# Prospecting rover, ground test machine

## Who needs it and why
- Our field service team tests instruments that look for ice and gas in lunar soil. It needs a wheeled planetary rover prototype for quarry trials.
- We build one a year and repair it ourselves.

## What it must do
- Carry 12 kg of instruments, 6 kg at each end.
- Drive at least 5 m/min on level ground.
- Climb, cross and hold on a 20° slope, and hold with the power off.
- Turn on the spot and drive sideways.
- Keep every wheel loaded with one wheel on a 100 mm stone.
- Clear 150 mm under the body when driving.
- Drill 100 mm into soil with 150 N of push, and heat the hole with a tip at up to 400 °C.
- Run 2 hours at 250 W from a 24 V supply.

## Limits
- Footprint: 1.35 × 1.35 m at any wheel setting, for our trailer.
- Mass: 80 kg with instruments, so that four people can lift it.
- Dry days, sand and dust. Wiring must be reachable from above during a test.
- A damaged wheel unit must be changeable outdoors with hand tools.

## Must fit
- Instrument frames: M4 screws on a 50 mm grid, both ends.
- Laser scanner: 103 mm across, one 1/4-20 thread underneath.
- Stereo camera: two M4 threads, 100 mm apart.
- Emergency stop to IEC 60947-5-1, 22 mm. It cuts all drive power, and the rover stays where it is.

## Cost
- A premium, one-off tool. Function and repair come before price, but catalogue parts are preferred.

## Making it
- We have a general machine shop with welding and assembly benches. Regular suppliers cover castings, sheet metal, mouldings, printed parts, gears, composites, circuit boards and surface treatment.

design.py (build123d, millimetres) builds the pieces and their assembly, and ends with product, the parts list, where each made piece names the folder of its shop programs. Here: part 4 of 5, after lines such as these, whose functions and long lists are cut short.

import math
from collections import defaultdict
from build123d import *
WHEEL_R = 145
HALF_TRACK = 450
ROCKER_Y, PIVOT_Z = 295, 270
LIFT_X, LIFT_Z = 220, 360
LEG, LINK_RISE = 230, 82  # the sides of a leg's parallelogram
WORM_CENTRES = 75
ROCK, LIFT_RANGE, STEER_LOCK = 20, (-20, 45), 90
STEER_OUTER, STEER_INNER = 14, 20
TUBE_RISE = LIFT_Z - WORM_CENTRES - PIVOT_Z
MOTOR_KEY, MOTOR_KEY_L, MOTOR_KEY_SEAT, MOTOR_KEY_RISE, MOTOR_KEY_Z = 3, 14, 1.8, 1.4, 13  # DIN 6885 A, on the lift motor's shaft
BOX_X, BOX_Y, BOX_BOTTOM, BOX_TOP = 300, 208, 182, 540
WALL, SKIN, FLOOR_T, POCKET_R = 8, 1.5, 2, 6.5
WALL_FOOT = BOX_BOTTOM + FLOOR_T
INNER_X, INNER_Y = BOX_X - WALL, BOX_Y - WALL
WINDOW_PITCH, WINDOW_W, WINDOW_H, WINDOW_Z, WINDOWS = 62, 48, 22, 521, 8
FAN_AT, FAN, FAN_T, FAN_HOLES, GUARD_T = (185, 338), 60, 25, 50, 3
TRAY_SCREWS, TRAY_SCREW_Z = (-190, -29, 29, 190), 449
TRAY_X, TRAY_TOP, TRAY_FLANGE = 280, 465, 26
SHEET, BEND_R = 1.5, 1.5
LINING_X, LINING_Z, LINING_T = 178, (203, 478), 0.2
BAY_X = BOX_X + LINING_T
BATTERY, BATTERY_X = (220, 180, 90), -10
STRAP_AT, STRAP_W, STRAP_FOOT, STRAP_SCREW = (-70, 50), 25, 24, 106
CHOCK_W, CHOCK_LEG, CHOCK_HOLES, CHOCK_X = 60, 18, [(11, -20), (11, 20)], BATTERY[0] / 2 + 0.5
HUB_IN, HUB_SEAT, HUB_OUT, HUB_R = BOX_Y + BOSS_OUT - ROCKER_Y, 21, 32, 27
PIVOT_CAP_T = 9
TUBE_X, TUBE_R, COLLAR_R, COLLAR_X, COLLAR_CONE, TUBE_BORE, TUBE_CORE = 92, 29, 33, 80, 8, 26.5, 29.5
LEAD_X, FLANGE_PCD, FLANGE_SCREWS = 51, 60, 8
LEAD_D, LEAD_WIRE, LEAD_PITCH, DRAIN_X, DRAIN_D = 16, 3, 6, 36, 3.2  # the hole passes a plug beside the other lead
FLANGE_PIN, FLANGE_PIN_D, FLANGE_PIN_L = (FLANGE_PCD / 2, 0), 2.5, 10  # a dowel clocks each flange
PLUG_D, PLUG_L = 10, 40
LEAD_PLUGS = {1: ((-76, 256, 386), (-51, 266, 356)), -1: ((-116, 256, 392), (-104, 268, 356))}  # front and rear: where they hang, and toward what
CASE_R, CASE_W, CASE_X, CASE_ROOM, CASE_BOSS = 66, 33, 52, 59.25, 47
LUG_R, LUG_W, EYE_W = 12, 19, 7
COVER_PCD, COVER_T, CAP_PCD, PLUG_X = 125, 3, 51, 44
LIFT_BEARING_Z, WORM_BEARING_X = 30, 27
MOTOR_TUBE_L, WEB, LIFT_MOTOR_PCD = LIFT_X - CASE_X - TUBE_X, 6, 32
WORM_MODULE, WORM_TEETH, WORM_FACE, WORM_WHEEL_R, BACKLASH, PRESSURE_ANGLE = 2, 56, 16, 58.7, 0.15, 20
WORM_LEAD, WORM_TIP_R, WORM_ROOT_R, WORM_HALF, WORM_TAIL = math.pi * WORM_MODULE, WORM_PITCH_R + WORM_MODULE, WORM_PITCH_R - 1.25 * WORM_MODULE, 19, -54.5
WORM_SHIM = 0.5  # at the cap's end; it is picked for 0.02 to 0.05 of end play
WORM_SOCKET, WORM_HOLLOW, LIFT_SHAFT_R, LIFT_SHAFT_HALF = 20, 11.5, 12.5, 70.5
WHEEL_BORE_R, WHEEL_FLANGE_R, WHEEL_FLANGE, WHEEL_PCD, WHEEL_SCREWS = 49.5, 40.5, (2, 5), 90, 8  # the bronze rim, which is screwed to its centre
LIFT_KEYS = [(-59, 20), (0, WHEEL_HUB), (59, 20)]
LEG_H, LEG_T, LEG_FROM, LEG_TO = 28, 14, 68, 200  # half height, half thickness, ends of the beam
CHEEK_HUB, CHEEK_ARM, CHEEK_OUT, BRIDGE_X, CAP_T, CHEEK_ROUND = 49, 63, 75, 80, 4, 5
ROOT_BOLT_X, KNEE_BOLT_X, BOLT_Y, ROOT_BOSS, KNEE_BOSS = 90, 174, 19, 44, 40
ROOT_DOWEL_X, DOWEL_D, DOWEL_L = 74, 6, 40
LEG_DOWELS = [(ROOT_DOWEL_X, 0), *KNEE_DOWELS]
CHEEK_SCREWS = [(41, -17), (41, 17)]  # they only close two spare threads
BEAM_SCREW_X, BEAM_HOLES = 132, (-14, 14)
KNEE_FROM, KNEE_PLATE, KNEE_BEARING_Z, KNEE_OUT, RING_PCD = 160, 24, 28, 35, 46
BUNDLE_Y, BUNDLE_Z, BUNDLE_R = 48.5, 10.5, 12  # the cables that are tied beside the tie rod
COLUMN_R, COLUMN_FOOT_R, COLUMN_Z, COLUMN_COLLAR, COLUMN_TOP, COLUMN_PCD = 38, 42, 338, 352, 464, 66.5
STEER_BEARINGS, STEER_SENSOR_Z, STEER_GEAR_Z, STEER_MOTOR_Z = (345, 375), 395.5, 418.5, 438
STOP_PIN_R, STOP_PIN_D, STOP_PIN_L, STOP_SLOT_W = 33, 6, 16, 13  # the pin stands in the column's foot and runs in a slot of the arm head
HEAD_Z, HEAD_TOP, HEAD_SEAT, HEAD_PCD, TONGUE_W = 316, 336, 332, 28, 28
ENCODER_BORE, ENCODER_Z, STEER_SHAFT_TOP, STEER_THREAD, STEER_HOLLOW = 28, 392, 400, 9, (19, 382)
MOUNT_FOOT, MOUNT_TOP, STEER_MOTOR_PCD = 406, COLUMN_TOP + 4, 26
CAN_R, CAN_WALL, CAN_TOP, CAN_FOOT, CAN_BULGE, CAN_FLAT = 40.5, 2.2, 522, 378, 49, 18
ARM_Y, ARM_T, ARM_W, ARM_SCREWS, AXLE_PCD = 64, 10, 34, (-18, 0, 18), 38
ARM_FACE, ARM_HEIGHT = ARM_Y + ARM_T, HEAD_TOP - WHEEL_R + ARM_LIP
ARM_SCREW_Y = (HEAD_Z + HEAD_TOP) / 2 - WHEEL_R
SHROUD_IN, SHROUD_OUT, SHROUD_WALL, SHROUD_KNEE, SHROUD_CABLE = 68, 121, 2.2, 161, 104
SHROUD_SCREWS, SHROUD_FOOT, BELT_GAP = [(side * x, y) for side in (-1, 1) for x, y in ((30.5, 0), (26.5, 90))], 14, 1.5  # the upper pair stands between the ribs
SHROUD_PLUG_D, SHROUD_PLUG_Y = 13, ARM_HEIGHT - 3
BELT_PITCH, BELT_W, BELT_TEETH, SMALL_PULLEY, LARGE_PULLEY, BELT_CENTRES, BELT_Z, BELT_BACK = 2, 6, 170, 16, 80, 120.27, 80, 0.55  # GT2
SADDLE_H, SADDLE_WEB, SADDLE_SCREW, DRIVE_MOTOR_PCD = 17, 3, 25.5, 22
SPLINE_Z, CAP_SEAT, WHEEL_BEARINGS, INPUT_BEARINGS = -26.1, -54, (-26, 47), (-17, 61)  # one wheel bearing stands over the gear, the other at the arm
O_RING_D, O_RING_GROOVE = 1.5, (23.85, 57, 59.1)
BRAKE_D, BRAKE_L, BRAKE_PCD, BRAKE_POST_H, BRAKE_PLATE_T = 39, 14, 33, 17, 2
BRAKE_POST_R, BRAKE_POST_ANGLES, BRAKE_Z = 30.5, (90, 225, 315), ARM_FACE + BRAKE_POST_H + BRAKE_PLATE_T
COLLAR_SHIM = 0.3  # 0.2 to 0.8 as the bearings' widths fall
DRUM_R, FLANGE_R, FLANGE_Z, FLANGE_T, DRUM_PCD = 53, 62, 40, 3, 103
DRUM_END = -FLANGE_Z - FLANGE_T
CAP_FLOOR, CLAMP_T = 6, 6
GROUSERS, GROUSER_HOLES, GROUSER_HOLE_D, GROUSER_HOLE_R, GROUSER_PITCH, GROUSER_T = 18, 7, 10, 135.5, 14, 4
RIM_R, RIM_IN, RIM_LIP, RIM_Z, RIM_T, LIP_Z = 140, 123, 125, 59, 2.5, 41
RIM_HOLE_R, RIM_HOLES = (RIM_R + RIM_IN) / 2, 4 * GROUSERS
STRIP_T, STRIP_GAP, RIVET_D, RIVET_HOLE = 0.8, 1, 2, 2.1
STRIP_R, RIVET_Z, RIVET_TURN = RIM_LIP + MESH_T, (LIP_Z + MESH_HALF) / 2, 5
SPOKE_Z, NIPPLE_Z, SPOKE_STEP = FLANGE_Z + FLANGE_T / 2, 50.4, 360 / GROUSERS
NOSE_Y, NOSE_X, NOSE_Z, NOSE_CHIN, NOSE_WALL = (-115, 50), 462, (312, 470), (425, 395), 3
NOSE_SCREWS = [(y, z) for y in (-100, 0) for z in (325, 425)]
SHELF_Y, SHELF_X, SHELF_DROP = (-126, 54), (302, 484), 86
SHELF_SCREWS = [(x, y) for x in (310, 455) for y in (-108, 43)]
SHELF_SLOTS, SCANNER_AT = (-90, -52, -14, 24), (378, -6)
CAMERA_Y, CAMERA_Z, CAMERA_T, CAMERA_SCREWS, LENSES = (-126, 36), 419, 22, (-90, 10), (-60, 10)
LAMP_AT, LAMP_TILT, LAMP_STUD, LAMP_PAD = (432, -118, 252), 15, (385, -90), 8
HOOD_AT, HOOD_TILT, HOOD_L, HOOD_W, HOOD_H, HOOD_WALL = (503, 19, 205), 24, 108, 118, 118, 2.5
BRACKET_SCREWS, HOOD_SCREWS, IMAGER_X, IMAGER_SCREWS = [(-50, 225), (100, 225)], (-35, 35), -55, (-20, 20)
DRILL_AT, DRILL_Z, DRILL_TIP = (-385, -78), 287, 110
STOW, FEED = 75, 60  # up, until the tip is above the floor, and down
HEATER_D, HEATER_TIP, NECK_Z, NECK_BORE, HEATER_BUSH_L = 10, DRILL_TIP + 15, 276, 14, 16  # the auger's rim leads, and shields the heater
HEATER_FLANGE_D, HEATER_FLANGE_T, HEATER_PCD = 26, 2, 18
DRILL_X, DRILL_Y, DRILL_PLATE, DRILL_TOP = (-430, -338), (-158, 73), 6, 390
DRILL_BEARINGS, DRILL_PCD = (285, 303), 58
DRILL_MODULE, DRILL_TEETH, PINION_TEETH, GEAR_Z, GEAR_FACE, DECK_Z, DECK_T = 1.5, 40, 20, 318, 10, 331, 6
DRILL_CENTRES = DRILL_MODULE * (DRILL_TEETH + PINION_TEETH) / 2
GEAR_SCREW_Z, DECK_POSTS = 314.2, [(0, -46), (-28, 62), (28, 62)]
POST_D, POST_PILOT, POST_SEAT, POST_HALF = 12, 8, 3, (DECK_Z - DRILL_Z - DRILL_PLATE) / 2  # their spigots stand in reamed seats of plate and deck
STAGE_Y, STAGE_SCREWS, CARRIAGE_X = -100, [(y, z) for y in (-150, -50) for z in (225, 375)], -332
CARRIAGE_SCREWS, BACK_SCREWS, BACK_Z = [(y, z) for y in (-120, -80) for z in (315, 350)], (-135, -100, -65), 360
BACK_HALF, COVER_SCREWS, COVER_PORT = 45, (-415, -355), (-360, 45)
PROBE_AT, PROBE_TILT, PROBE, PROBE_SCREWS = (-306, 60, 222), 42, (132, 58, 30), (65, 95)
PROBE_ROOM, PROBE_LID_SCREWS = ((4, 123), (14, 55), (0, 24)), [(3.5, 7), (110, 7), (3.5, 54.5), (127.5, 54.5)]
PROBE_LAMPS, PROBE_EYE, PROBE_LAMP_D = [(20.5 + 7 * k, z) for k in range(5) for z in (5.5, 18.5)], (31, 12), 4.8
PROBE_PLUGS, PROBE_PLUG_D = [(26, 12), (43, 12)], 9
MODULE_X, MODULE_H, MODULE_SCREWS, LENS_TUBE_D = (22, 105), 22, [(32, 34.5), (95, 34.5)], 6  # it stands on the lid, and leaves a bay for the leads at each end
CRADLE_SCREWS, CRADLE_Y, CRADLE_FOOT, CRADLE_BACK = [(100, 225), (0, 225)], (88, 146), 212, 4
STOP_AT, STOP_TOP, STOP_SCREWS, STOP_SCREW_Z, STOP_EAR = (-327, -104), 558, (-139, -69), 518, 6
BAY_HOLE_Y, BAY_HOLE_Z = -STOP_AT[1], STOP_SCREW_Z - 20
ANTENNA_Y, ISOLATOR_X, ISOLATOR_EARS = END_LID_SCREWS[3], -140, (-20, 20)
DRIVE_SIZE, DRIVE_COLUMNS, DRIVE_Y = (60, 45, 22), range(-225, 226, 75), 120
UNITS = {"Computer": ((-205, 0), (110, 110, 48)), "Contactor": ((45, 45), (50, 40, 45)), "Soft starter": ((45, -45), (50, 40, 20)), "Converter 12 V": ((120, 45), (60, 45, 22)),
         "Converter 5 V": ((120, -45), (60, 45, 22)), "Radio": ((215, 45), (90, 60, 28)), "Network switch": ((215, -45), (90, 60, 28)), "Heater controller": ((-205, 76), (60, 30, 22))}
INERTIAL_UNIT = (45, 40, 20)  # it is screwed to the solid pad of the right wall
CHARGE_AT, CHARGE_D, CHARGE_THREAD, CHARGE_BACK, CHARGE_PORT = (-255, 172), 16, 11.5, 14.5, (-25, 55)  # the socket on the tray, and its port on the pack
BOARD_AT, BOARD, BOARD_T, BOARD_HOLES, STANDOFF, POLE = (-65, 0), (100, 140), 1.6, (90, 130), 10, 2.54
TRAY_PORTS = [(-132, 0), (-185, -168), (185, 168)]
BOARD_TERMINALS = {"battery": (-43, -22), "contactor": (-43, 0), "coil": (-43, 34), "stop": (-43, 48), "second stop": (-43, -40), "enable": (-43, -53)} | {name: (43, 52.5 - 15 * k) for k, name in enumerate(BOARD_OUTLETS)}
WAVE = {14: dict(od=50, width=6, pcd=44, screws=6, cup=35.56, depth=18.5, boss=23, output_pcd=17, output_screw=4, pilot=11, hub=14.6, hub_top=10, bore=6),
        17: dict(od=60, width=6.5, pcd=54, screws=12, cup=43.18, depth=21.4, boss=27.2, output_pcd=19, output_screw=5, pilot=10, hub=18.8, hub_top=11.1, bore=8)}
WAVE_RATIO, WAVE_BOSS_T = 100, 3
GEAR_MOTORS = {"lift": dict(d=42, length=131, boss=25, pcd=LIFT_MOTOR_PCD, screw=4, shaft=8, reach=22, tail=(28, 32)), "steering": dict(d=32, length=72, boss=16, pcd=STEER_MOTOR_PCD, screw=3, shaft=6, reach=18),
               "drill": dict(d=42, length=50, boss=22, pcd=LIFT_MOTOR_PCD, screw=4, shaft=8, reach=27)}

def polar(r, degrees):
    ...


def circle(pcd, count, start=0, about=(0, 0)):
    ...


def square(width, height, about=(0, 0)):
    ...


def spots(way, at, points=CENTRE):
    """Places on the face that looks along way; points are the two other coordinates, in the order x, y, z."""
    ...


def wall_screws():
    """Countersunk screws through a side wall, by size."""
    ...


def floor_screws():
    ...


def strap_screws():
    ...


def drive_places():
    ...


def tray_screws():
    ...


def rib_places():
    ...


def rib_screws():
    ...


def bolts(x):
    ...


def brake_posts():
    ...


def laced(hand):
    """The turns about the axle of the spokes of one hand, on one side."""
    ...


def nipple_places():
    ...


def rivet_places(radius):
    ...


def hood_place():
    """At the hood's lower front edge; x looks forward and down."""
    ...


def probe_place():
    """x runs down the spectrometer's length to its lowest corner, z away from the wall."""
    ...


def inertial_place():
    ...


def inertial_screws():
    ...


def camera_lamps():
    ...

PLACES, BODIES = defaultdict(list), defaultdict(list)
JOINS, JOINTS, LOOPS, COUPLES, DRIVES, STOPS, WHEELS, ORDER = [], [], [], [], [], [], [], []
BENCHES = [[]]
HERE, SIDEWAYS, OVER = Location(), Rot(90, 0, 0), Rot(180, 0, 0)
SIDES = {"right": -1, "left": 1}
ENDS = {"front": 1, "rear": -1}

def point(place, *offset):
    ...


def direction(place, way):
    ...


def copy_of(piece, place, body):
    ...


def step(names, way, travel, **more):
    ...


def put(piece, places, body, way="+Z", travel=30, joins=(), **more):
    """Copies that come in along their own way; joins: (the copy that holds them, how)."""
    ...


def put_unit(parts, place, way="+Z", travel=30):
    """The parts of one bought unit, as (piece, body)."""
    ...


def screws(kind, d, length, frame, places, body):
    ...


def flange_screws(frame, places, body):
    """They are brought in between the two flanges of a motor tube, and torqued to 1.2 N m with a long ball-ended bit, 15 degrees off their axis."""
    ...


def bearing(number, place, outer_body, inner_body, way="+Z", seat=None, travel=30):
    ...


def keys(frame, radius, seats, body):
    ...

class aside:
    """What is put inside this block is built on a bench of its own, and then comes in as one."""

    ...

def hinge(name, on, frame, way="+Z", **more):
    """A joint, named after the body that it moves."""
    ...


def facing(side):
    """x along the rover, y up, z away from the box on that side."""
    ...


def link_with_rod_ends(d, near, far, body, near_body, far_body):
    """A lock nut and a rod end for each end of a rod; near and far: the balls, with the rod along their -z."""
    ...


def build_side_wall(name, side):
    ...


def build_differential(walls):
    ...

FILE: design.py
def build_electrics(walls):
    put("Inertial unit", inertial_place(), "chassis")
    screws("Countersunk screw", 5, 16, inertial_place(), spots("-Z", -WALL, inertial_screws()), "chassis")
    for wall, plate in walls:
        put("Fan", wall * Pos(*FAN_AT, SKIN), "chassis", travel=150)
        put("Fan guard", wall * Pos(*FAN_AT, -GUARD_T), "chassis", "-Z")
        screws("Button screw", 4, 40, wall, spots("-Z", -GUARD_T, square(FAN_HOLES, FAN_HOLES, FAN_AT)), "chassis")
        put("Fan guard", wall * Pos(*FAN_AT, SKIN + FAN_T), "chassis")
        put("Lock nut M4", [wall * p for p in spots("+Z", SKIN + FAN_T + GUARD_T, square(FAN_HOLES, FAN_HOLES, FAN_AT))], "chassis")
    put("Battery", Pos(BATTERY_X, 0, WALL_FOOT), "chassis", path=[[0, 0, 5], [-115, 0, 0], [0, 0, 370]])
    put("Battery strap", [Pos(x, 0, WALL_FOOT) for x in STRAP_AT], "chassis", travel=370)
    put("Battery chock", [Pos(BATTERY_X, 0, WALL_FOOT) * Rot(0, 0, turn) * Pos(CHOCK_X, 0, 0) for turn in (0, 180)], "chassis", travel=370)
    screws("Button screw", 4, 12, HERE, spots("-Z", BOX_BOTTOM, strap_screws()), "chassis")
    put("Lock nut M4", spots("+Z", WALL_FOOT + SHEET, strap_screws()), "chassis", travel=370)
    top = Pos(0, 0, TRAY_TOP)
    with aside("tray", HERE, "+Z", 120):
        tray = put("Tray", top, "chassis")
        put("Clinch nut", [p for way, s in (("-Y", 1), ("+Y", -1)) for p in spots(way, s * (INNER_Y - SHEET), [(x, TRAY_SCREW_Z) for x in TRAY_SCREWS])], "chassis", travel=5, joins=[(tray, "press")])
        put("Tray rib", rib_places(), "chassis", "-Z")
        screws("Button screw", 4, 10, top, spots("+Z", 0, rib_screws()), "chassis")
        put("Lock nut M4", [top * p for p in spots("-Z", -2 * SHEET, rib_screws())], "chassis")
        put("Charge socket", top * Pos(*CHARGE_AT, -SHEET), "chassis", "-Z")
        put("Charge socket nut", top * Pos(CHARGE_AT), "chassis")
        put("Grommet", spots("+Z", TRAY_TOP - SHEET, TRAY_PORTS), "chassis", travel=10)
        put("Servo drive", [top * Pos(at) for at in drive_places()], "chassis")
        for name, (at, size) in UNITS.items():
            put(name, top * Pos(at), "chassis")
        put("Standoff", spots("+Z", TRAY_TOP, square(*BOARD_HOLES, BOARD_AT)), "chassis")
        screws("Button screw", 3, 6, top, spots("-Z", -SHEET, tray_screws() + square(*BOARD_HOLES, BOARD_AT)), "chassis")
        put("Distribution board", Pos(*BOARD_AT, TRAY_TOP + STANDOFF), "chassis")
        screws("Button screw", 3, 6, top, spots("+Z", STANDOFF + BOARD_T, square(*BOARD_HOLES, BOARD_AT)), "chassis")
    for wall, plate in walls:
        screws("Countersunk screw", 4, 12, wall, spots("-Z", 0, wall_screws()[4][8:]), "chassis")
    isolator = Pos(ISOLATOR_X, BOX_Y - WALL / 2, BOX_TOP)
    put("Isolator", isolator, "chassis")
    screws("Button screw", 3, 8, isolator, spots("+Z", 3, [(x, 0) for x in ISOLATOR_EARS]), "chassis")
    put("Antenna", Pos(WALL / 2 - BOX_X, ANTENNA_Y, BOX_TOP), "chassis")
    button = Pos(*STOP_AT, STOP_TOP)
    with aside("stop button", HERE, "-X", 60):
        put("Stop housing", HERE, "chassis")
        names = [copy_of(piece, place, "chassis") for piece, place in (("Stop button", button), ("Stop button ring", button * Pos(0, 0, 14)), ("Stop button head", button))]
        step(names, [0, 0, 1], 55)
        put("Stop button nut", button * Pos(0, 0, -9), "chassis", path=[[0, 0, -46], [45, 0, 0]])
    screws("Button screw", 4, 12, HERE, spots("-X", -BOX_X - STOP_EAR, [(y, STOP_SCREW_Z) for y in STOP_SCREWS]), "chassis")


def build_front_bay():
    put("Front payload box", HERE, "chassis", "+X")
    put("Cap screw M4x12", spots("+X", BAY_X + NOSE_WALL, NOSE_SCREWS), "chassis", travel=180)
    hood, top = hood_place(), NOSE_Z[1] + SHEET
    with aside("imager", HERE, "+X", 120):
        put("Imager bracket", HERE, "chassis")
        put("Imager", hood, "chassis")
        put("Tapping screw", [hood * p for p in spots("+Z", HOOD_H / 2 - 12, [(IMAGER_X, y) for y in IMAGER_SCREWS])], "chassis")
        put("Imager hood", hood, "chassis", travel=90)
        put("Tapping screw", [hood * p for p in spots("-X", -HOOD_L, [(y, 7) for y in HOOD_SCREWS])], "chassis", travel=12)
    screws("Cap screw", 4, 12, HERE, spots("+X", BAY_X + 5, BRACKET_SCREWS), "chassis")
    put_unit([("Lamp housing", "chassis"), ("Lamp lens", "chassis")], HERE, "-Z")
    screws("Cap screw", 6, 16, HERE, spots("+Z", NOSE_Z[0] + LAMP_PAD, [LAMP_STUD]), "chassis")
    with aside("shelf", HERE, "+Z", 130):
        put("Scanner shelf", HERE, "chassis")
        put_unit([(f"Scanner {part}", "chassis") for part in ("base", "window", "cap")], Pos(*SCANNER_AT, top))
        put("Scanner screw", spots("-Z", NOSE_Z[1], [SCANNER_AT]), "chassis", travel=12)
        lamps = [copy_of("Camera lamp", p, "chassis") for p in spots("+X", SHELF_X[1] + CAMERA_T, camera_lamps())]
        step([copy_of("Stereo camera", HERE, "chassis"), *lamps], [1, 0, 0], 30)
        screws("Button screw", 4, 8, HERE, spots("-X", SHELF_X[1] - SHEET, [(y, CAMERA_Z) for y in CAMERA_SCREWS]), "chassis")
    put("Tapping screw", spots("+Z", top, SHELF_SCREWS), "chassis", travel=12)


def build_rear_bay():
    probe = probe_place()
    with aside("spectrometer", HERE, "-X", 40):
        case = put("Spectrometer", probe, "chassis")
        put("Spectrometer lamp", [probe * p for p in spots("+X", PROBE[0], PROBE_LAMPS)], "chassis", travel=12, joins=[(case, "glue")])
        put("Spectrometer plug", [probe * p for p in spots("-X", 0, PROBE_PLUGS)], "chassis", travel=10, joins=[(case, "glue")])
        with aside("spectrometer module", probe, "-Z", 30):  # its leads are plugged in before it goes home
            put("Spectrometer lid", probe, "chassis")
            put("Spectrometer module", probe, "chassis")
            screws("Button screw", 3, 6, probe, spots("-Z", -SHEET, MODULE_SCREWS), "chassis")
        screws("Button screw", 3, 8, probe, spots("-Z", -SHEET, PROBE_LID_SCREWS), "chassis")
        put("Spectrometer cradle", HERE, "chassis", "-Z")
        screws("Button screw", 4, 12, probe, spots("-Y", -5, [(PROBE[0] - u, PROBE[2] / 2) for u in PROBE_SCREWS]), "chassis")
    screws("Button screw", 4, 12, HERE, spots("-X", -BAY_X - CRADLE_BACK, CRADLE_SCREWS), "chassis")
    stage = put_unit([("Feed stage", "chassis"), ("Feed carriage", "drill feed")], HERE, "-X")
    screws("Button screw", 4, 12, HERE, spots("-X", -BAY_X - 5, STAGE_SCREWS), "chassis")
    put("Drill back", HERE, "drill feed", "-X")
    screws("Button screw", 4, 16, HERE, spots("-X", CARRIAGE_X - 8, CARRIAGE_SCREWS), "drill feed")
    axis = Pos(*DRILL_AT, 0)
    pinion = axis * Pos(0, DRILL_CENTRES, 0)
    with aside("drill", HERE, "-X", 80):
        put("Drill plate", HERE, "drill feed")
        housing = put("Drill housing", axis, "drill feed", "-Z")
        screws("Button screw", 4, 10, axis, spots("-Z", DRILL_Z - 4, circle(DRILL_PCD, 6)), "drill feed")
        for z, way in zip(DRILL_BEARINGS, ("-Z", "+Z")):
            bearing("6805", axis * Pos(0, 0, z), "drill feed", "drill", way, housing)
            if way == "-Z":
                put("Drill spacer", axis, "drill")
        meshed = axis * Rot(0, 0, 180 / DRILL_TEETH)
        auger = put("Auger", meshed, "drill", "-Z", 60)
        put("Heater bush", axis * Pos(0, 0, NECK_Z), "drill", "-Z", 190, [(auger, "press")])
        gear = put("Drill gear", meshed, "drill")
        screws("Set screw", 4, 6, meshed, spots("-Y", -18, [(0, GEAR_SCREW_Z)]), "drill")
        put("Deck spacer", [axis * Pos(*at, DECK_Z - POST_HALF) for at in DECK_POSTS], "drill feed")
        screws("Button screw", 4, 12, axis, spots("-Z", DRILL_Z, DECK_POSTS), "drill feed")
        with aside("drill deck", HERE, "+Z", 40):
            deck = put("Drill deck", axis * Pos(0, 0, DECK_Z), "drill feed")
            motor = put_unit([("Drill motor", "drill feed"), ("Drill motor shaft", "drill pinion")], pinion * Pos(0, 0, DECK_Z + DECK_T) * Rot(0, 180, 0), "-Z")
            screws("Button screw", 4, 12, pinion, spots("-Z", DECK_Z, circle(LIFT_MOTOR_PCD, 4, 45)), "drill feed")
            small = put("Drill pinion", pinion, "drill pinion", "-Z")
            screws("Set screw", 4, 6, pinion, spots("-Y", -9.5, [(0, GEAR_SCREW_Z)]), "drill pinion")
        screws("Button screw", 4, 12, axis, spots("+Z", DECK_Z + DECK_T, DECK_POSTS), "drill feed")
        put("Heater rod", axis, "drill feed", travel=250)
        screws("Button screw", 3, 8, axis, spots("+Z", DECK_Z + DECK_T + HEATER_FLANGE_T, circle(HEATER_PCD, 2)), "drill feed")  # the bush centres the heater before they are tightened
    screws("Cap screw", 4, 16, HERE, spots("-Z", DRILL_Z, [(CARRIAGE_X - 4, y) for y in BACK_SCREWS]), "drill feed")
    put("Drill cover", HERE, "drill feed", "-X", 110)
    put("Grommet", spots("+Z", DRILL_TOP - SHEET, [COVER_PORT]), "drill feed", travel=10)
    for way, y in (("-Y", DRILL_Y[0] - SHEET), ("+Y", DRILL_Y[1] + SHEET)):
        screws("Button screw", 3, 8, HERE, spots(way, y, [(x, DRILL_Z + DRILL_PLATE / 2) for x in COVER_SCREWS]), "drill feed")
    JOINTS.append({"name": "drill feed", "type": "slide", "on": "chassis", "moves": "drill feed", "at": [CARRIAGE_X, STAGE_Y, 330], "axis": [0, 0, -1], "range": [-STOW, FEED]})
    hinge("drill", "drill feed", axis * Pos(0, 0, DRILL_Z), "-Z")  # forward, the right-hand rib draws it into the ground
    hinge("drill pinion", "drill feed", pinion * Pos(0, 0, GEAR_Z), "-Z")
    COUPLES.append({"follows": "drill pinion", "drive": "drill", "ratio": -DRILL_TEETH / PINION_TEETH, "between": [small, gear]})
    DRIVES.append({"joint": "drill", "by": motor, "rated": 3, "peak": 5, "speed": 360, "brake": False})
    DRIVES.append({"joint": "drill feed", "by": stage, "rated": 150, "peak": 300, "speed": 10, "brake": True})  # its drive limits the push to 150 N in work


def build_lift_gear(corner, rocker, root):
    """The worm housing with all that is in it; gives the motor tube's place."""
    lift, worm_body = f"{corner} lift", f"{corner} worm"
    along = root * Pos(0, -WORM_CENTRES, 0) * Location(Plane((0, 0, 0), x_dir=(0, 1, 0), z_dir=(1, 0, 0)))
    case = put("Worm housing", root, rocker)
    bearing("6005", root * OVER * Pos(0, 0, LIFT_BEARING_Z), rocker, lift, "-Z", case, 90)
    bearing("7002", along * Pos(0, 0, -WORM_BEARING_X - 9), rocker, worm_body, seat=case, travel=100)
    with aside(f"{corner} wheel shaft", root, "+Z", 130):
        put("Lift shaft", root, lift)
        keys(root, LIFT_SHAFT_R, LIFT_KEYS[1:2], lift)
        put("Wheel centre", root, lift, travel=90)
        wheel = put("Worm wheel", root, lift, travel=90)
        screws("Button screw", 4, 8, root, spots("+Z", WHEEL_FLANGE[1], circle(WHEEL_PCD, WHEEL_SCREWS)), lift)
        put("Wheel spacer", [root, root * OVER], lift, travel=70)
    worm = put("Worm", along, worm_body, travel=110, lead=WORM_LEAD, at=point(along))
    put("Worm shim", along * Pos(0, 0, WORM_BEARING_X - WORM_SHIM), worm_body)
    with aside(f"{corner} worm cap", along, "+Z", 30):
        cap = put("Worm cap", along, rocker)
        bearing("7002", along * Pos(0, 0, WORM_BEARING_X), rocker, worm_body, "-Z", cap)
    screws("Countersunk screw", 3, 8, along, spots("+Z", CASE_X, circle(CAP_PCD, 6)), rocker)
    with aside(f"{corner} gear cover", root, "+Z", 50):
        cover = put("Gear cover", root, rocker)
        bearing("6005", root * Pos(0, 0, LIFT_BEARING_Z), rocker, lift, "-Z", cover)
    screws("Button screw", 3, 8, root, spots("+Z", CASE_W + COVER_T, circle(COVER_PCD, 8, 22.5)), rocker)
    tube = along * Pos(0, 0, -CASE_X)
    put("Flange dowel", tube * Pos(*FLANGE_PIN, -FLANGE_PIN_L / 2), rocker, "-Z", 10, [(case, "press")])
    with aside(f"{corner} lift motor", along, "-Z", 30):
        put("Motor tube", tube, rocker)
        motor = put_unit([("Lift motor", rocker), ("Lift motor shaft", worm_body)], tube * Pos(0, 0, -WEB), "-Z", 100)
        screws("Cap screw", 4, 12, tube, spots("+Z", 0, circle(LIFT_MOTOR_PCD, 4, 45)), rocker)
        put("Motor key", tube * Pos(GEAR_MOTORS["lift"]["shaft"] / 2 - MOTOR_KEY_SEAT, 0, MOTOR_KEY_Z - WEB) * Rot(0, 90, 0), worm_body, travel=5)
    flange_screws(tube, spots("-Z", -WEB, circle(FLANGE_PCD, FLANGE_SCREWS, 22.5)), rocker)
    screws("Button screw", 4, 8, root, spots("-Z", -CASE_W, [(-PLUG_X, -WORM_CENTRES), (PLUG_X, -WORM_CENTRES)]), rocker)
    hinge(lift, rocker, root, range=list(LIFT_RANGE))
    hinge(worm_body, rocker, along)
    COUPLES.append({"follows": worm_body, "drive": lift, "ratio": -WORM_TEETH, "between": [worm, wheel]})
    DRIVES.append({"joint": lift, "by": motor, "rated": 50, "peak": 90, "speed": 5, "brake": True})  # its drive limits the current to 2.3 A; the gear bears the motor's whole 9 N m, which is 190 N m here
    return tube

def build_leg(corner, rocker, root, knee):
    lift, column, tie = f"{corner} lift", f"{corner} knee", f"{corner} tie"
    both = [root, root * OVER]
    put("Thrust ring", both, lift, travel=35)
    keys(root, LIFT_SHAFT_R, LIFT_KEYS[::2], lift)
    put("Root cheek", both[0], lift, travel=70)
    with aside(f"{corner} beam", root, "-Z", 20):
        beam = put("Leg beam", root, lift)
        put("Leg dowel", [root * Pos(*at, -DOWEL_L / 2) for at in LEG_DOWELS], lift, travel=45, joins=[(beam, "press")])
    put("Mirrored root cheek", both[1], lift, travel=70)
    put("Root cap", both, lift)
    for k, face in enumerate(both):
        screws("Countersunk screw", 8, 20, face, spots("+Z", CHEEK_OUT + 1), lift)
        screws("Button screw", 3, 8, face, spots("+Z", CHEEK_OUT, CHEEK_SCREWS), lift)
        screws("Button screw", 4, 6, face, spots("+Z", LEG_T, [(BEAM_SCREW_X, 0)]), lift)
        if k:
            put("Knee upright", knee, column, "-Z" if direction(face, "+Z") != direction(knee, "+Z") else "+Z", 50)
        with aside(f"{corner} knee cheek {k + 1}", face, "+Z", 30):
            cheek = put("Knee cheek", face, lift)
            bearing("6805", face * Pos(LEG, 0, KNEE_BEARING_Z), lift, column, seat=cheek)
            ring = put("Knee ring", face * Pos(LEG, 0, 0), lift)
            screws("Countersunk screw", 3, 8, face, spots("+Z", KNEE_OUT + 3, circle(RING_PCD, 4, 0, (LEG, 0))), lift)
        if direction(face, "+Z") != direction(knee, "+Z"):
            inner_ring = ring
    for x, boss_z, length in ((ROOT_BOLT_X, ROOT_BOSS, 100), (KNEE_BOLT_X, KNEE_BOSS, 90)):
        screws("Cap screw", 6, length, root, spots("+Z", boss_z, bolts(x)), lift)
        put("Lock nut M6", [root * p for p in spots("-Z", -boss_z, bolts(x))], lift, travel=15)
    near, far = (root * Pos(x, LINK_RISE, 0) * Location(Plane((0, 0, 0), x_dir=(0, s, 0), z_dir=(s, 0, 0))) for x, s in ((0, -1), (LEG, 1)))
    with aside(tie, root, "+Y", 40):
        rod = put("Tie rod", near * Pos(0, 0, -LEG / 2), tie)
        link_with_rod_ends(10, near, far, tie, rocker, column)
    screws("Button screw", 10, 40, root, spots("+Z", LUG_W, [(0, LINK_RISE)]), rocker)
    middle = Vector(point(near, 0, 0, -LEG / 2))
    inward = Vector(0, -math.copysign(BUNDLE_Y, middle.Y), BUNDLE_Z)
    put("Cable tie", Location(Plane(middle, x_dir=inward, z_dir=(1, 0, 0))), tie, joins=[(rod, "tie")], in_place="tied")
    swing = [-LIFT_RANGE[1], -LIFT_RANGE[0]]
    hinge(column, lift, root * Pos(LEG, 0, 0), range=swing)
    hinge(tie, rocker, root * Pos(0, LINK_RISE, 0), range=list(LIFT_RANGE))
    LOOPS.append({"between": [tie, column], "at": point(far), "axis": direction(root, "+Z")})
    return inner_ring


def build_column(corner, knee, post, turned_post):
    column, steer, rotor = f"{corner} knee", f"{corner} steering", f"{corner} steering rotor"
    wave = WAVE[14]
    housing = put("Steering column", post, column)
    put("Knee shaft", knee, column, "-Z", 20)
    put("Knee stay", knee * Pos(0, LINK_RISE, 0), column, "-Z", 20)
    put("Stop pin", post * Pos(0, -STOP_PIN_R, COLUMN_Z - STOP_PIN_L / 2), column, "-Z", 15, [(housing, "press")])
    for z, way, travel in zip(STEER_BEARINGS, ("-Z", "+Z"), (25, 100)):
        bearing("7907", post * Pos(0, 0, z), column, steer, way, housing, travel)
        if way == "-Z":
            put("Steering spacer", post, steer, travel=120)
    put("Steering seal", post * Pos(0, 0, COLUMN_Z), column, "-Z", 15, [(housing, "press")])
    shaft = put("Steering shaft", turned_post, steer, "-Z", 75)
    put("Preload nut", turned_post, steer, travel=100)
    put("Steering encoder ring", turned_post * Pos(0, 0, ENCODER_Z), steer, travel=100, joins=[(shaft, "glue")])
    put("Steering encoder head", post * spots("+Y", 0, [(0, STEER_SENSOR_Z)])[0], column, travel=25)
    put("Gear mount", post, column, travel=75)
    screws("Cap screw", 3, 10, post, spots("+Z", MOUNT_TOP, [p for p in circle(COLUMN_PCD, 6) if abs(p[1]) > 1]), column)
    gear = Pos(0, 0, STEER_GEAR_Z)
    flexspline = put("Steering flexspline", turned_post * gear, steer, travel=80)
    screws("Cap screw", 4, 12, turned_post, spots("+Z", STEER_SHAFT_TOP + WAVE_BOSS_T, circle(wave["output_pcd"], 6)), steer)
    put("Steering circular spline", post * gear, column, travel=60)
    with aside(f"{corner} steering motor", post, "+Z", 70):
        put("Motor adapter", post, column)
        motor = put_unit([("Steering motor", column), ("Steering motor shaft", rotor)], post * Pos(0, 0, STEER_MOTOR_Z) * Rot(0, 180, 0), "-Z")
        screws("Button screw", 3, 10, post, spots("-Z", STEER_MOTOR_Z - 4, circle(STEER_MOTOR_PCD, 4, 45)), column)
        generator = put("Steering wave generator", post * gear, rotor, "-Z")
        put("Set screw M3x4", [post * gear * p for p in spots("-Y", -6.5, [(0, wave["hub_top"] - 1.9)])], rotor)
    screws("Cap screw", 3, 25, post, spots("+Z", STEER_MOTOR_Z, circle(wave["pcd"], 6)), column)
    can = put("Steering can", post, column, travel=150)
    screws("Cap screw", 3, 16, post, spots("+Z", MOUNT_TOP + 6, circle(COLUMN_PCD, 2)), column)
    put("Cable ring", post * Pos(0, 0, CAN_TOP), column, joins=[(can, "glue")])
    put("Arm head", turned_post, steer, "-Z")
    screws("Cap screw", 4, 20, turned_post, spots("-Z", HEAD_Z + 5, circle(HEAD_PCD, 6)), steer)
    hinge(rotor, column, post * gear)
    COUPLES.append({"follows": rotor, "drive": steer, "ratio": -WAVE_RATIO, "between": [generator, flexspline], "unit": True})
    DRIVES.append({"joint": steer, "by": motor, "rated": 7.8, "peak": 25, "speed": 30, "brake": False})


def build_wheel(corner, axle):
    wheel, faces = f"{corner} wheel", [axle, axle * OVER]
    put("Rim ring", faces[0], wheel)
    put("Mesh band", axle, wheel, in_place="wound")
    put("Rim ring", faces[1], wheel)
    for face in faces:
        put("Mesh strip", face, wheel, in_place="wound")
        put("Rivet", [face * p for p in rivet_places(STRIP_R + STRIP_T)], wheel, travel=10)
    WHEELS.append([wheel, *put("Grouser", [axle * Rot(0, 0, (k + 0.5) * SPOKE_STEP) for k in range(GROUSERS)], wheel, "+X")])
    for face in faces:
        screws("Cap screw", 3, 8, face, spots("+Z", RIM_Z, circle(2 * RIM_HOLE_R, GROUSERS, SPOKE_STEP / 2)), wheel)
    drum = put("Hub drum", axle, wheel, travel=130)
    for face in faces:
        for piece, hand in (("Inner spoke", -1), ("Outer spoke", 1)):
            put(piece, [face * turn * Pos(0, 0, SPOKE_Z) for turn in laced(hand)], wheel, in_place="threaded")  # laced as on a bicycle
        put("Nipple", [face * p for p in nipple_places()], wheel, travel=14)
    for number, z, way in zip(("6815", "6810"), WHEEL_BEARINGS, ("-Z", "+Z")):
        bearing(number, axle * Pos(0, 0, z), wheel, f"{corner} steering", way, drum)
    put("Wheel seal", axle * Pos(0, 0, 62) * OVER, wheel, "-Z", 15, [(drum, "press")])


def build_wheel_drive(corner, axle):
    steer, wheel, shaft, rotor = (f"{corner} {part}" for part in ("steering", "wheel", "wave generator", "wheel rotor"))
    wave = WAVE[17]
    gear = axle * Pos(0, 0, SPLINE_Z - wave["width"])
    put("Stub axle", axle, steer)
    with aside(f"{corner} input shaft", axle, "+Z", 110):
        put("Input shaft", axle, shaft)
        for z, way in zip(INPUT_BEARINGS, ("-Z", "+Z")):
            bearing("688", axle * Pos(0, 0, z), steer, shaft, way, travel=40)
    put("Input spacer", gear * Pos(0, 0, wave["hub_top"]), shaft, "-Z")
    generator = put("Wheel wave generator", gear, shaft, "-Z")
    put("Set screw M3x5", [gear * p for p in spots("-Y", -8.5, [(0, wave["hub_top"] - 1.9)])], shaft, travel=35)
    put("End washer", gear * OVER, shaft)
    screws("Button screw", 3, 6, gear, spots("-Z", -0.8), shaft)
    with aside(f"{corner} wheel gear", axle, "-Z", 30):  # the splines are meshed first, and then eased over the turning generator, in plain view
        flexspline = put("Wheel flexspline", gear, wheel)
        put("Clamp ring", axle * Pos(0, 0, CAP_SEAT), wheel, joins=[(flexspline, "press")])
        put("Wheel circular spline", gear * Rot(0, 0, 15), steer)
    screws("Cap screw", 3, 12, gear, spots("-Z", 0, circle(wave["pcd"], wave["screws"], 15)), steer)
    put("Collar O-ring", axle * Pos(0, 0, sum(O_RING_GROOVE[1:]) / 2), steer, in_place="opened")
    with aside(f"{corner} laced wheel", axle, "+Z", 130):
        build_wheel(corner, axle)
    put("Hub cap", axle, wheel, "-Z")
    screws("Cap screw", 5, 16, axle, spots("-Z", CAP_SEAT - CAP_FLOOR, circle(wave["output_pcd"], 6)), wheel)
    screws("Countersunk screw", 3, 8, axle, spots("-Z", DRUM_END - 3, circle(DRUM_PCD, 6, 10)), wheel)
    put("Seal collar", axle, steer)
    put("Collar shim", axle * Pos(0, 0, ARM_Y - COLLAR_SHIM), steer)  # the collar is loaded with 300 N, and the shim peeled to the gap that is left, so the arm plate keeps that preload
    put("Arm plate", axle, steer)
    screws("Countersunk screw", 4, 16, axle, spots("+Z", ARM_FACE, circle(AXLE_PCD, 6)), steer)
    belt_plane, top = axle * Pos(0, 0, BELT_Z), axle * Pos(0, BELT_CENTRES, 0)
    large = put("Large pulley", belt_plane, shaft)
    screws("Set screw", 3, 5, belt_plane, spots("-Y", -8.5, [(0, 6.3)]), shaft)
    with aside(f"{corner} wheel motor", axle, "+Z", 30):
        put("Motor saddle", top * Pos(0, 0, ARM_FACE), steer)
        motor = put_unit([("Wheel motor", steer), ("Wheel motor shaft", rotor)], top * Pos(0, 0, ARM_FACE + SADDLE_H) * Rot(0, 180, 0), "-Z")
        screws("Button screw", 3, 8, top, spots("-Z", ARM_FACE + SADDLE_H - SADDLE_WEB, circle(DRIVE_MOTOR_PCD, 3, 180)), steer)
        small = put("Small pulley", top * Pos(0, 0, BELT_Z), rotor, "-Z")
        screws("Set screw", 3, 4, top * Pos(0, 0, BELT_Z), spots("-Y", -6, [(0, 6.3)]), rotor)
    screws("Cap screw", 3, 25, top, spots("+Z", ARM_FACE + SADDLE_H, circle(2 * SADDLE_SCREW, 2)), steer)
    belt = put("Belt", belt_plane, steer, in_place="wound")  # it is slipped over the large pulley and tensioned at the saddle
    put("Brake spacer", [axle * Pos(*at, ARM_FACE) for at in brake_posts()], steer)
    with aside(f"{corner} brake", axle, "+Z", 20):
        put("Brake plate", axle * Pos(0, 0, BRAKE_Z - BRAKE_PLATE_T), steer)
        put_unit([("Wheel brake", steer), ("Wheel brake rotor", shaft)], axle * Pos(0, 0, BRAKE_Z))
        screws("Button screw", 3, 8, axle, spots("-Z", BRAKE_Z - BRAKE_PLATE_T, circle(BRAKE_PCD, 3, 30)), steer)
    screws("Cap screw", 3, 25, axle, spots("+Z", BRAKE_Z, brake_posts()), steer)
    outward = "+Z" if direction(axle, "+Z")[1] > 0 else "-Z"  # every wheel turns forward about +y
    for body, frame in ((wheel, axle), (shaft, axle), (rotor, top)):
        hinge(body, steer, frame, outward)
    COUPLES.append({"follows": shaft, "drive": wheel, "ratio": -WAVE_RATIO, "between": [generator, flexspline], "unit": True})
    COUPLES.append({"follows": rotor, "drive": shaft, "between": [small, large], "belt": belt})
    DRIVES.append({"joint": wheel, "by": motor, "rated": 24, "peak": 54, "speed": 42, "brake": True})


def steering_angle(end, side):
    return end * (STEER_INNER if side > 0 else STEER_OUTER)


def corner_frames(end, side):
    """The lift axis, the knee, the column as it stands and as the wheel is steered, and the axle."""
    root = Pos(end * LIFT_X, side * ROCKER_Y, LIFT_Z) * facing(-end)
    knee = Pos(end * (LIFT_X + LEG), side * ROCKER_Y, LIFT_Z) * facing(side)
    post = Pos(end * (LIFT_X + LEG), side * HALF_TRACK, 0) * Rot(0, 0, 90 - 90 * side)
    turned_post = post * Rot(0, 0, steering_angle(end, side))
    return root, knee, post, turned_post, turned_post * Pos(0, 0, WHEEL_R) * facing(1)


def lead_plug_place(end, side, k):
    """Where the plug of a lift motor's lead hangs, pointing down the lead; k: 0 for motor and brake, 1 for the encoder."""
    x, y, z = LEAD_PLUGS[end][0]
    top, toward = Vector(x, side * (y + 12 * k), z), Vector(LEAD_PLUGS[end][1]) - Vector(x, y, z)
    return Location(Plane(top, z_dir=(toward.X, side * toward.Y, toward.Z)))


def build_rocker(name, side):
    rocker, pivot = f"{name} rocker", Pos(0, side * ROCKER_Y, PIVOT_Z) * facing(side)
    with aside(rocker, pivot, "+Z", 110):
        lying = Pos(0, side * ROCKER_Y, PIVOT_Z + TUBE_RISE) * Rot(0, 0, 90 + 90 * side) * Rot(0, -90, 0)
        tube = put("Rocker tube", lying, rocker)
        put("Rocker hub", pivot, rocker, "-Z", 100, [(tube, "weld")])  # TIG; bore, keyway and flanges are cut afterwards
        put("Flange dowel", [lying * spots(way, s * (TUBE_X - FLANGE_PIN_L / 2), [FLANGE_PIN])[0] for way, s in (("+Z", 1), ("-Z", -1))], rocker, travel=10, joins=[(tube, "press")])
    put("Pivot cap", pivot * Pos(0, 0, HUB_SEAT), rocker)
    screws("Cap screw", 8, 25, pivot, spots("+Z", HUB_SEAT + PIVOT_CAP_T), rocker)
    for label, end in ENDS.items():
        corner = f"{label} {name}"
        column, steer = f"{corner} knee", f"{corner} steering"
        root, knee, post, turned_post, axle = corner_frames(end, side)
        with aside(f"{corner} leg", root, "+X", 150):
            motor_tube = build_lift_gear(corner, rocker, root)
            inner_ring = build_leg(corner, rocker, root, knee)
        flange_screws(motor_tube, spots("+Z", WEB - MOTOR_TUBE_L, circle(FLANGE_PCD, FLANGE_SCREWS, 22.5)), rocker)
        put("Lead plug", [lead_plug_place(end, side, k) for k in range(2)], rocker, in_place="threaded")  # each is drawn out through the lead hole before the leg goes home
        put("Lead grommet", Pos(end * LEAD_X, side * ROCKER_Y, PIVOT_Z + TUBE_RISE), rocker, travel=10)
        with aside(f"{corner} column", knee, "+Z", 100):
            build_column(corner, knee, post, turned_post)
        screws("Cap screw", 10, 55, knee, spots("-Z", -LUG_W, [(0, LINK_RISE)]), column)
        sensor = put_unit([("Knee sensor", f"{corner} lift"), ("Knee sensor hub", column)], knee * OVER, travel=15)
        JOINS.append([sensor[0], inner_ring, "glue"])
        screws("Button screw", 6, 20, knee, spots("-Z", -KNEE_OUT - 8), column)
        with aside(f"{corner} wheel arm", axle, "+Z", 150):
            build_wheel_drive(corner, axle)
        screws("Cap screw", 6, 20, axle, spots("+Z", ARM_FACE, [(x, ARM_SCREW_Y) for x in ARM_SCREWS]), steer)
        cover = put("Drive cover", axle, steer, travel=60)
        put("Cap screw M3x20", [axle * p for p in spots("+Z", ARM_FACE + SHROUD_FOOT, SHROUD_SCREWS)], steer, travel=60)
        put("Drive plug", axle * spots("+Y", SHROUD_PLUG_Y, [(0, SHROUD_CABLE)])[0], steer, travel=16, joins=[(cover, "glue")])
        angle = steering_angle(end, side)
        hinge(steer, column, post * Pos(0, 0, COLUMN_Z), range=[-STEER_LOCK - angle, STEER_LOCK - angle])


def build_rover():
    put("Floor", Pos(0, 0, BOX_BOTTOM), "chassis")
    for end in ENDS.values():
        wall = Pos(end * BOX_X, 0, 0) * Rot(0, 0, -90 * end) * SIDEWAYS
        plate = put("End wall", wall, "chassis")
        put("Bay lining", wall * Pos(0, 0, -LINING_T), "chassis", "-Z", joins=[(plate, "glue")])
        put("Grommet", [wall * Pos(y, BAY_HOLE_Z, 0) for y in (-BAY_HOLE_Y, BAY_HOLE_Y)], "chassis", "-Z", 10)
    walls = [build_side_wall(name, side) for name, side in SIDES.items()]
    screws("Button screw", 4, 10, HERE, spots("-Z", BOX_BOTTOM, floor_screws()), "chassis")
    build_differential(walls)
    build_electrics(walls)
    for name, side in SIDES.items():
        build_rocker(name, side)
    build_front_bay()
    build_rear_bay()
    ORDER.extend(BENCHES[0])


def copies(name, piece):
    return [piece.moved(place) for place in PLACES[name]]


# ---- Cables
CABLES = []
SLEEVE, GREEN, RED, BLUE, ORANGE, CREAM, PINK = "black rubber", "#2e7d46 plastic", "#c4323c plastic", "#2a4a9c plastic", "#e0683c plastic", "#ded2a8 plastic", "#c8908a plastic"
SOCKET_Z, LOOM_Z = TRAY_TOP + DRIVE_SIZE[2] + 5, BOX_TOP - 8


def on(body, frame, *points):
    return [(body, Vector(point(frame, *p))) for p in points]


def fixed(*points):
    return on("chassis", HERE, *points)


def cable(d, finish, way):
    ahead = [(b[1] - a[1]).normalized() for a, b in zip(way, way[1:])]
    headings = [(a + b).normalized() for a, b in zip(ahead[:1] + ahead, ahead + ahead[-1:])]
    CABLES.append({"d": d, "finish": finish, "through": [[body, [round(v, 2) for v in p], [round(v, 3) for v in h]] for (body, p), h in zip(way, headings)]})


def shifted(way, *offset):
    return [(body, p + Vector(offset)) for body, p in way]


def rising(x, y, z, by=14):
    """A cable's way up out of a socket."""
    return fixed((x, y, z), (x, y, z + by))


def drive_socket(column, side, end=1, across=0):
    return rising(DRIVE_COLUMNS[column] + end * DRIVE_SIZE[0] / 4, side * DRIVE_Y + across, SOCKET_Z)


def unit_socket(name, end=1, along=0):
    (x, y), (length, width, height) = UNITS[name]
    return rising(x + end * length / 4 + along, y, TRAY_TOP + height + 5)


def terminal(name, pole):
    """pole: 1 for plus, -1 for minus."""
    x, y = BOARD_TERMINALS[name]
    return rising(BOARD_AT[0] + x, BOARD_AT[1] + y + POLE * pole, TRAY_TOP + STANDOFF + BOARD_T + 10)


def jumper(d, finish, start, end, top=LOOM_Z, bow=0):
    a, b = start[-1][1], end[-1][1]
    across = Vector(a.Y - b.Y, b.X - a.X).normalized() * bow
    top = min(top, max(a.Z, b.Z) + (b - a).length / 2)
    crown = [a + (b - a) * share + across for share in ((0.25, 0.75) if (b - a).length > 90 else (0.5,))]
    cable(d, finish, start + fixed(*[(p.X, p.Y, top) for p in crown]) + end[::-1])


def hank(centre, radius, turns, pitch, start, lean=0):
    """Spare cable, coiled in an upright plane across the rover."""
    frame = Pos(centre) * Rot(0, 0, lean)
    return on("chassis", frame, *[(pitch * k / 6, *polar(radius + 4 * math.sin(k), start + 60 * k)) for k in range(6 * turns + 1)])


def window(x, side, rise=0):
    return fixed(*[(x, side * y, WINDOW_Z + rise) for y in (INNER_Y - 12, BOX_Y + 4)])


def leg_cables(corner, rocker, end, side):
    root, knee, post, turned_post, axle = corner_frames(end, side)
    lift, column, steer = (f"{corner} {part}" for part in ("lift", "knee", "steering"))
    here = lambda body, *points: on(body, HERE, *[(x, side * y, z) for x, y, z in points])
    if end > 0:
        exits, inside = (104, 82, 42), 160
        loop = here("chassis", (55, 236, 513), (-28, 234, 466), (-62, 230, 400)) + here(rocker, (-30, 226, 348), (45, 226, 338), (130, 226, 368), (195, 228, 406))
    else:
        exits, inside = (-104, -91, -79), -150
        loop = here("chassis", (-132, 232, 521), (-162, 230, 496), (-164, 228, 450), (-146, 228, 404)) + here(rocker, (-138, 228, 368), (-160, 228, 350), (-180, 228, 378), (-207, 228, 406))
    leg = here(lift, (end * 262, 232, 412)) + here(f"{corner} tie", (end * (LIFT_X + LEG / 2), ROCKER_Y - BUNDLE_Y - 2.5, LIFT_Z + LINK_RISE + BUNDLE_Z - 0.5))
    over = here(column, (end * 415, 256, 470), (end * 462, 280, 474), (end * 464, 325, 474))
    first = 3 + 3 * end
    cable(11, SLEEVE, drive_socket(first, side, -end) + here("chassis", (inside, 140, LOOM_Z)) + window(exits[0], side) + loop + leg + over + here(column, (end * 458, 372, 488), (end * 451, 408, 527), (end * 450, 450, CAN_TOP + 15.5))
          + on(steer, turned_post, (0, 75, 542), (0, 132, 492), (0, 132, 430), (0, SHROUD_CABLE + 3, 385), (0, SHROUD_CABLE, WHEEL_R + SHROUD_PLUG_Y + 24)))
    inside_cover = lambda x, *points: on(steer, axle, (x, SHROUD_PLUG_Y - 14, SHROUD_CABLE), *[(u, v, SHROUD_CABLE) for u, v in points])
    cable(6, SLEEVE, inside_cover(-2, (-2, 160), (0, BELT_CENTRES + 21.5)))
    cable(2.5, RED, inside_cover(3.5, (8, 162), (23, 138), (25, BELT_CENTRES), (16, 85), (11, 40), (9, 17.3)))
    hand = side  # the branch to the can passes on its forward side
    cable(7, SLEEVE, drive_socket(first - end, side, -end) + here("chassis", (inside - end * 50, 145, LOOM_Z - 2)) + window(exits[1], side) + shifted(loop + leg, -3, side * 9, -3) + shifted(over, end * 9, 0, -3)
          + on(column, post, (hand * 22, -72, 472), (hand * 45, -35, 455), (hand * 52, 5, 412), (hand * 42, 34, 368), (hand * 19, 46, 356), (0, 42.5, 380), (0, 42.5, 430), (0, 42.5, 474), (0, 34, 495), (0, 16, 500)))
    cable(2, SLEEVE, on(column, post, (0, COLUMN_R - 0.5, STEER_SENSOR_Z), (-hand * 6, 42, STEER_SENSOR_Z + 8), (-hand * 8, 42, 420), (-hand * 8, 42, 445), (-hand * 8, 42, 470), (-hand * 8, 32, 486), (-hand * 4, 15.5, 490)))
    sensor = here(lift, (end * 395, 246, 455), (end * 438, 250, 432), (end * 450, 254, 400), (end * 450, 254, LIFT_Z + 19))
    cable(4, SLEEVE, drive_socket(first - 2 * end, side, 1, 4) + here("chassis", (exits[2], 160, LOOM_Z - 6)) + window(exits[2], side) + shifted(loop + leg, -6, -side * 3, 8) + sensor)
    way = (20, (-2, 234, 514), (-62, 244, 470), (-92, 248, 425), (16, 286, 346)) if end > 0 else (-20, (-42, 238, 512), (-90, 246, 476), (-118, 250, 432), (-76, 286, 340))
    for k, colour in enumerate((RED, ORANGE)):  # motor and brake; encoder
        plug, lead = lead_plug_place(end, side, k), (end * LEAD_X + LEAD_PITCH * (k - 0.5), ROCKER_Y)
        cable(5, SLEEVE, drive_socket(first - 2 * end, side, -1, 6 * k - 3) + shifted(here("chassis", (way[0], 160, LOOM_Z - 4)) + window(way[0], side), 5.4 * k - 2.7, 0, 0) + shifted(here("chassis", *way[1:4]), 4 * k, 6 * side * k, -3 * k)
              + on(rocker, plug, (0, 0, -14), (0, 0, 0)))
        cable(LEAD_WIRE, colour, on(rocker, plug, (0, 0, PLUG_L), (0, 0, PLUG_L + 8)) + shifted(here(rocker, way[4]), 4 * k, 0, 4 * k) + here(rocker, (*lead, 322), (*lead, 308), (*lead, LIFT_Z - WORM_CENTRES + GEAR_MOTORS["lift"]["tail"][0] / 2)))


def power_cables():
    port, top = TRAY_PORTS[0], WALL_FOOT + BATTERY[2] + 12
    up = lambda y: rising(BATTERY_X, y, top, 15) + fixed((port[0] + 20, y, 400), (port[0], y, TRAY_TOP - 15), (port[0], y, TRAY_TOP + 30))
    plug = lambda x: fixed((ISOLATOR_X + x, INNER_Y - 30, BOX_TOP + 14), (ISOLATOR_X + x, BOX_Y - WALL / 2 - 7, BOX_TOP + 16))
    cable(4.5, RED, up(4) + fixed((port[0] - 6, 50, BOX_TOP), (-150, 120, BOX_TOP + 6)) + plug(-8))
    cable(4.5, RED, terminal("battery", 1) + fixed((-116, 30, BOX_TOP + 8), (-128, 120, BOX_TOP + 10)) + plug(8))
    cable(4.5, SLEEVE, up(-4) + fixed((-121, -16, 520)) + terminal("battery", -1)[::-1])
    jumper(4, RED, terminal("contactor", -1), unit_socket("Contactor", 1, -4), BOX_TOP + 9, 10)
    jumper(4, RED, unit_socket("Contactor", 1, 4), unit_socket("Soft starter", 1, 4), BOX_TOP + 12)
    jumper(4, RED, terminal("contactor", 1), unit_socket("Soft starter", 1, -4), BOX_TOP + 15, 10)
    for pole, colour in ((1, RED), (-1, SLEEVE)):
        x, y = CHARGE_AT[0], CHARGE_AT[1] + 2 * pole
        cable(2.5, colour, rising(BATTERY_X + CHARGE_PORT[0], CHARGE_PORT[1] + 2 * pole, top, 30) + fixed((-120, y - 62, 365), (x + 20, y - 8, 405)) + rising(x, y, TRAY_TOP - SHEET - CHARGE_BACK, -14)[::-1])
        jumper(2, ORANGE, terminal("coil", pole), unit_socket("Contactor", -1, 4 * pole), BOX_TOP + 6, 22)
        jumper(2, ORANGE, terminal("enable", pole), unit_socket("Soft starter", -1, 4 * pole), BOX_TOP + 2, -14)
        jumper(2, colour, drive_socket(0, SIDES["left"], -1, 3 * pole), unit_socket("Heater controller", -1, 4 * pole))
        for volts in ("12 V", "5 V"):
            jumper(3, colour, terminal(volts, pole), unit_socket(f"Converter {volts}", -1, 4 * pole), BOX_TOP, -12 * pole)
        for name, side in SIDES.items():
            for label, end in ENDS.items():
                jumper(3.5, colour, terminal(f"{label} {name}", pole), drive_socket(3 + end, side, -1, 3 * pole), BOX_TOP + 4 + 3 * end, 8 * side)
            for column in (0, 1, 2, 4, 5):
                jumper(3, colour, drive_socket(column, side, -1, 3 * pole), drive_socket(column + 1, side, -1, 3 * pole), LOOM_Z + 4 * pole, -side * (20 + 6 * pole))
            x, y = TRAY_PORTS[1 + (side > 0)]
            cable(1.6, colour, terminal("fans", pole) + fixed((x / 2, y / 2, LOOM_Z + 12), (x + pole, y - side * 10, LOOM_Z), (x + pole, y, TRAY_TOP + 15), (x + pole, y, 420), (x + pole, side * (INNER_Y - 10), FAN_AT[1] + FAN / 2)))
        y = STOP_AT[1] + 2 * pole
        for name, start, apart in (("stop", (-150, -20, BOX_TOP + 14), 0), ("second stop", (-150, -58, BOX_TOP + 8), -3)):  # a loop through each contact
            way = fixed((-240, y + 8, BOX_TOP), (-275, y, BAY_HOLE_Z + 3), (-BOX_X - 5, y, BAY_HOLE_Z), (STOP_AT[0] + 6, y, BAY_HOLE_Z + 3))
            cable(2, CREAM, terminal(name, pole) + fixed(start) + shifted(way, apart, 0, apart) + fixed((STOP_AT[0] + apart, y, STOP_TOP - 47)))


def signal_cables():
    for side in SIDES.values():
        jumper(4, PINK, unit_socket("Computer", -1, 4 * side), drive_socket(0, side), BOX_TOP + 14, 12)
        for column in range(len(DRIVE_COLUMNS) - 1):
            jumper(2.5, BLUE if column % 2 else PINK, drive_socket(column, side, 1, -3), drive_socket(column + 1, side, 1, -3), LOOM_Z + 10, -side * 36)
    jumper(2.5, PINK, drive_socket(0, SIDES["left"], 1, 3), unit_socket("Heater controller", -1))
    x, y = TRAY_PORTS[1]
    for end, d, colour, start in ((1, 3, RED, unit_socket("Converter 5 V", 1) + fixed((40, -80, BOX_TOP + 10), (-130, -98, BOX_TOP + 8))), (-1, 4, CREAM, unit_socket("Computer", 1, 2) + fixed((-178, -70, BOX_TOP + 16)))):
        socket = [(-end * INERTIAL_UNIT[0] / 4, rise, INERTIAL_UNIT[2] + 5 + out) for rise, out in ((45, 34), (0, 14), (0, 0))]
        cable(d, colour, start + shifted(fixed((x, y + 16, LOOM_Z - 4), (x, y, TRAY_TOP + 15), (x, y, 420)), 3 * end, 3.2, 0) + on("chassis", inertial_place(), *socket))
    for k, (source, load, d, colour) in enumerate((("Converter 12 V", "Computer", 5, SLEEVE), ("Converter 12 V", "Radio", 4, RED), ("Converter 12 V", "Network switch", 4, RED), ("Contactor", "Computer", 2.5, CREAM),
                                                   ("Soft starter", "Computer", 2.5, CREAM), ("Network switch", "Computer", 6, "grey plastic"), ("Radio", "Network switch", 5, BLUE))):
        jumper(d, colour, unit_socket(source, 1, k - 3), unit_socket(load, 1 if load == "Computer" else -1, 2 * k - 6), BOX_TOP + 4 + 3 * k, 16 * k - 48)
    cable(4, SLEEVE, unit_socket("Radio", 1, 6) + fixed((150, 70, BOX_TOP + 10), (-100, 85, BOX_TOP + 18), (-250, ANTENNA_Y, BOX_TOP + 8), (WALL / 2 - BOX_X + 13, ANTENNA_Y, BOX_TOP + 4)))
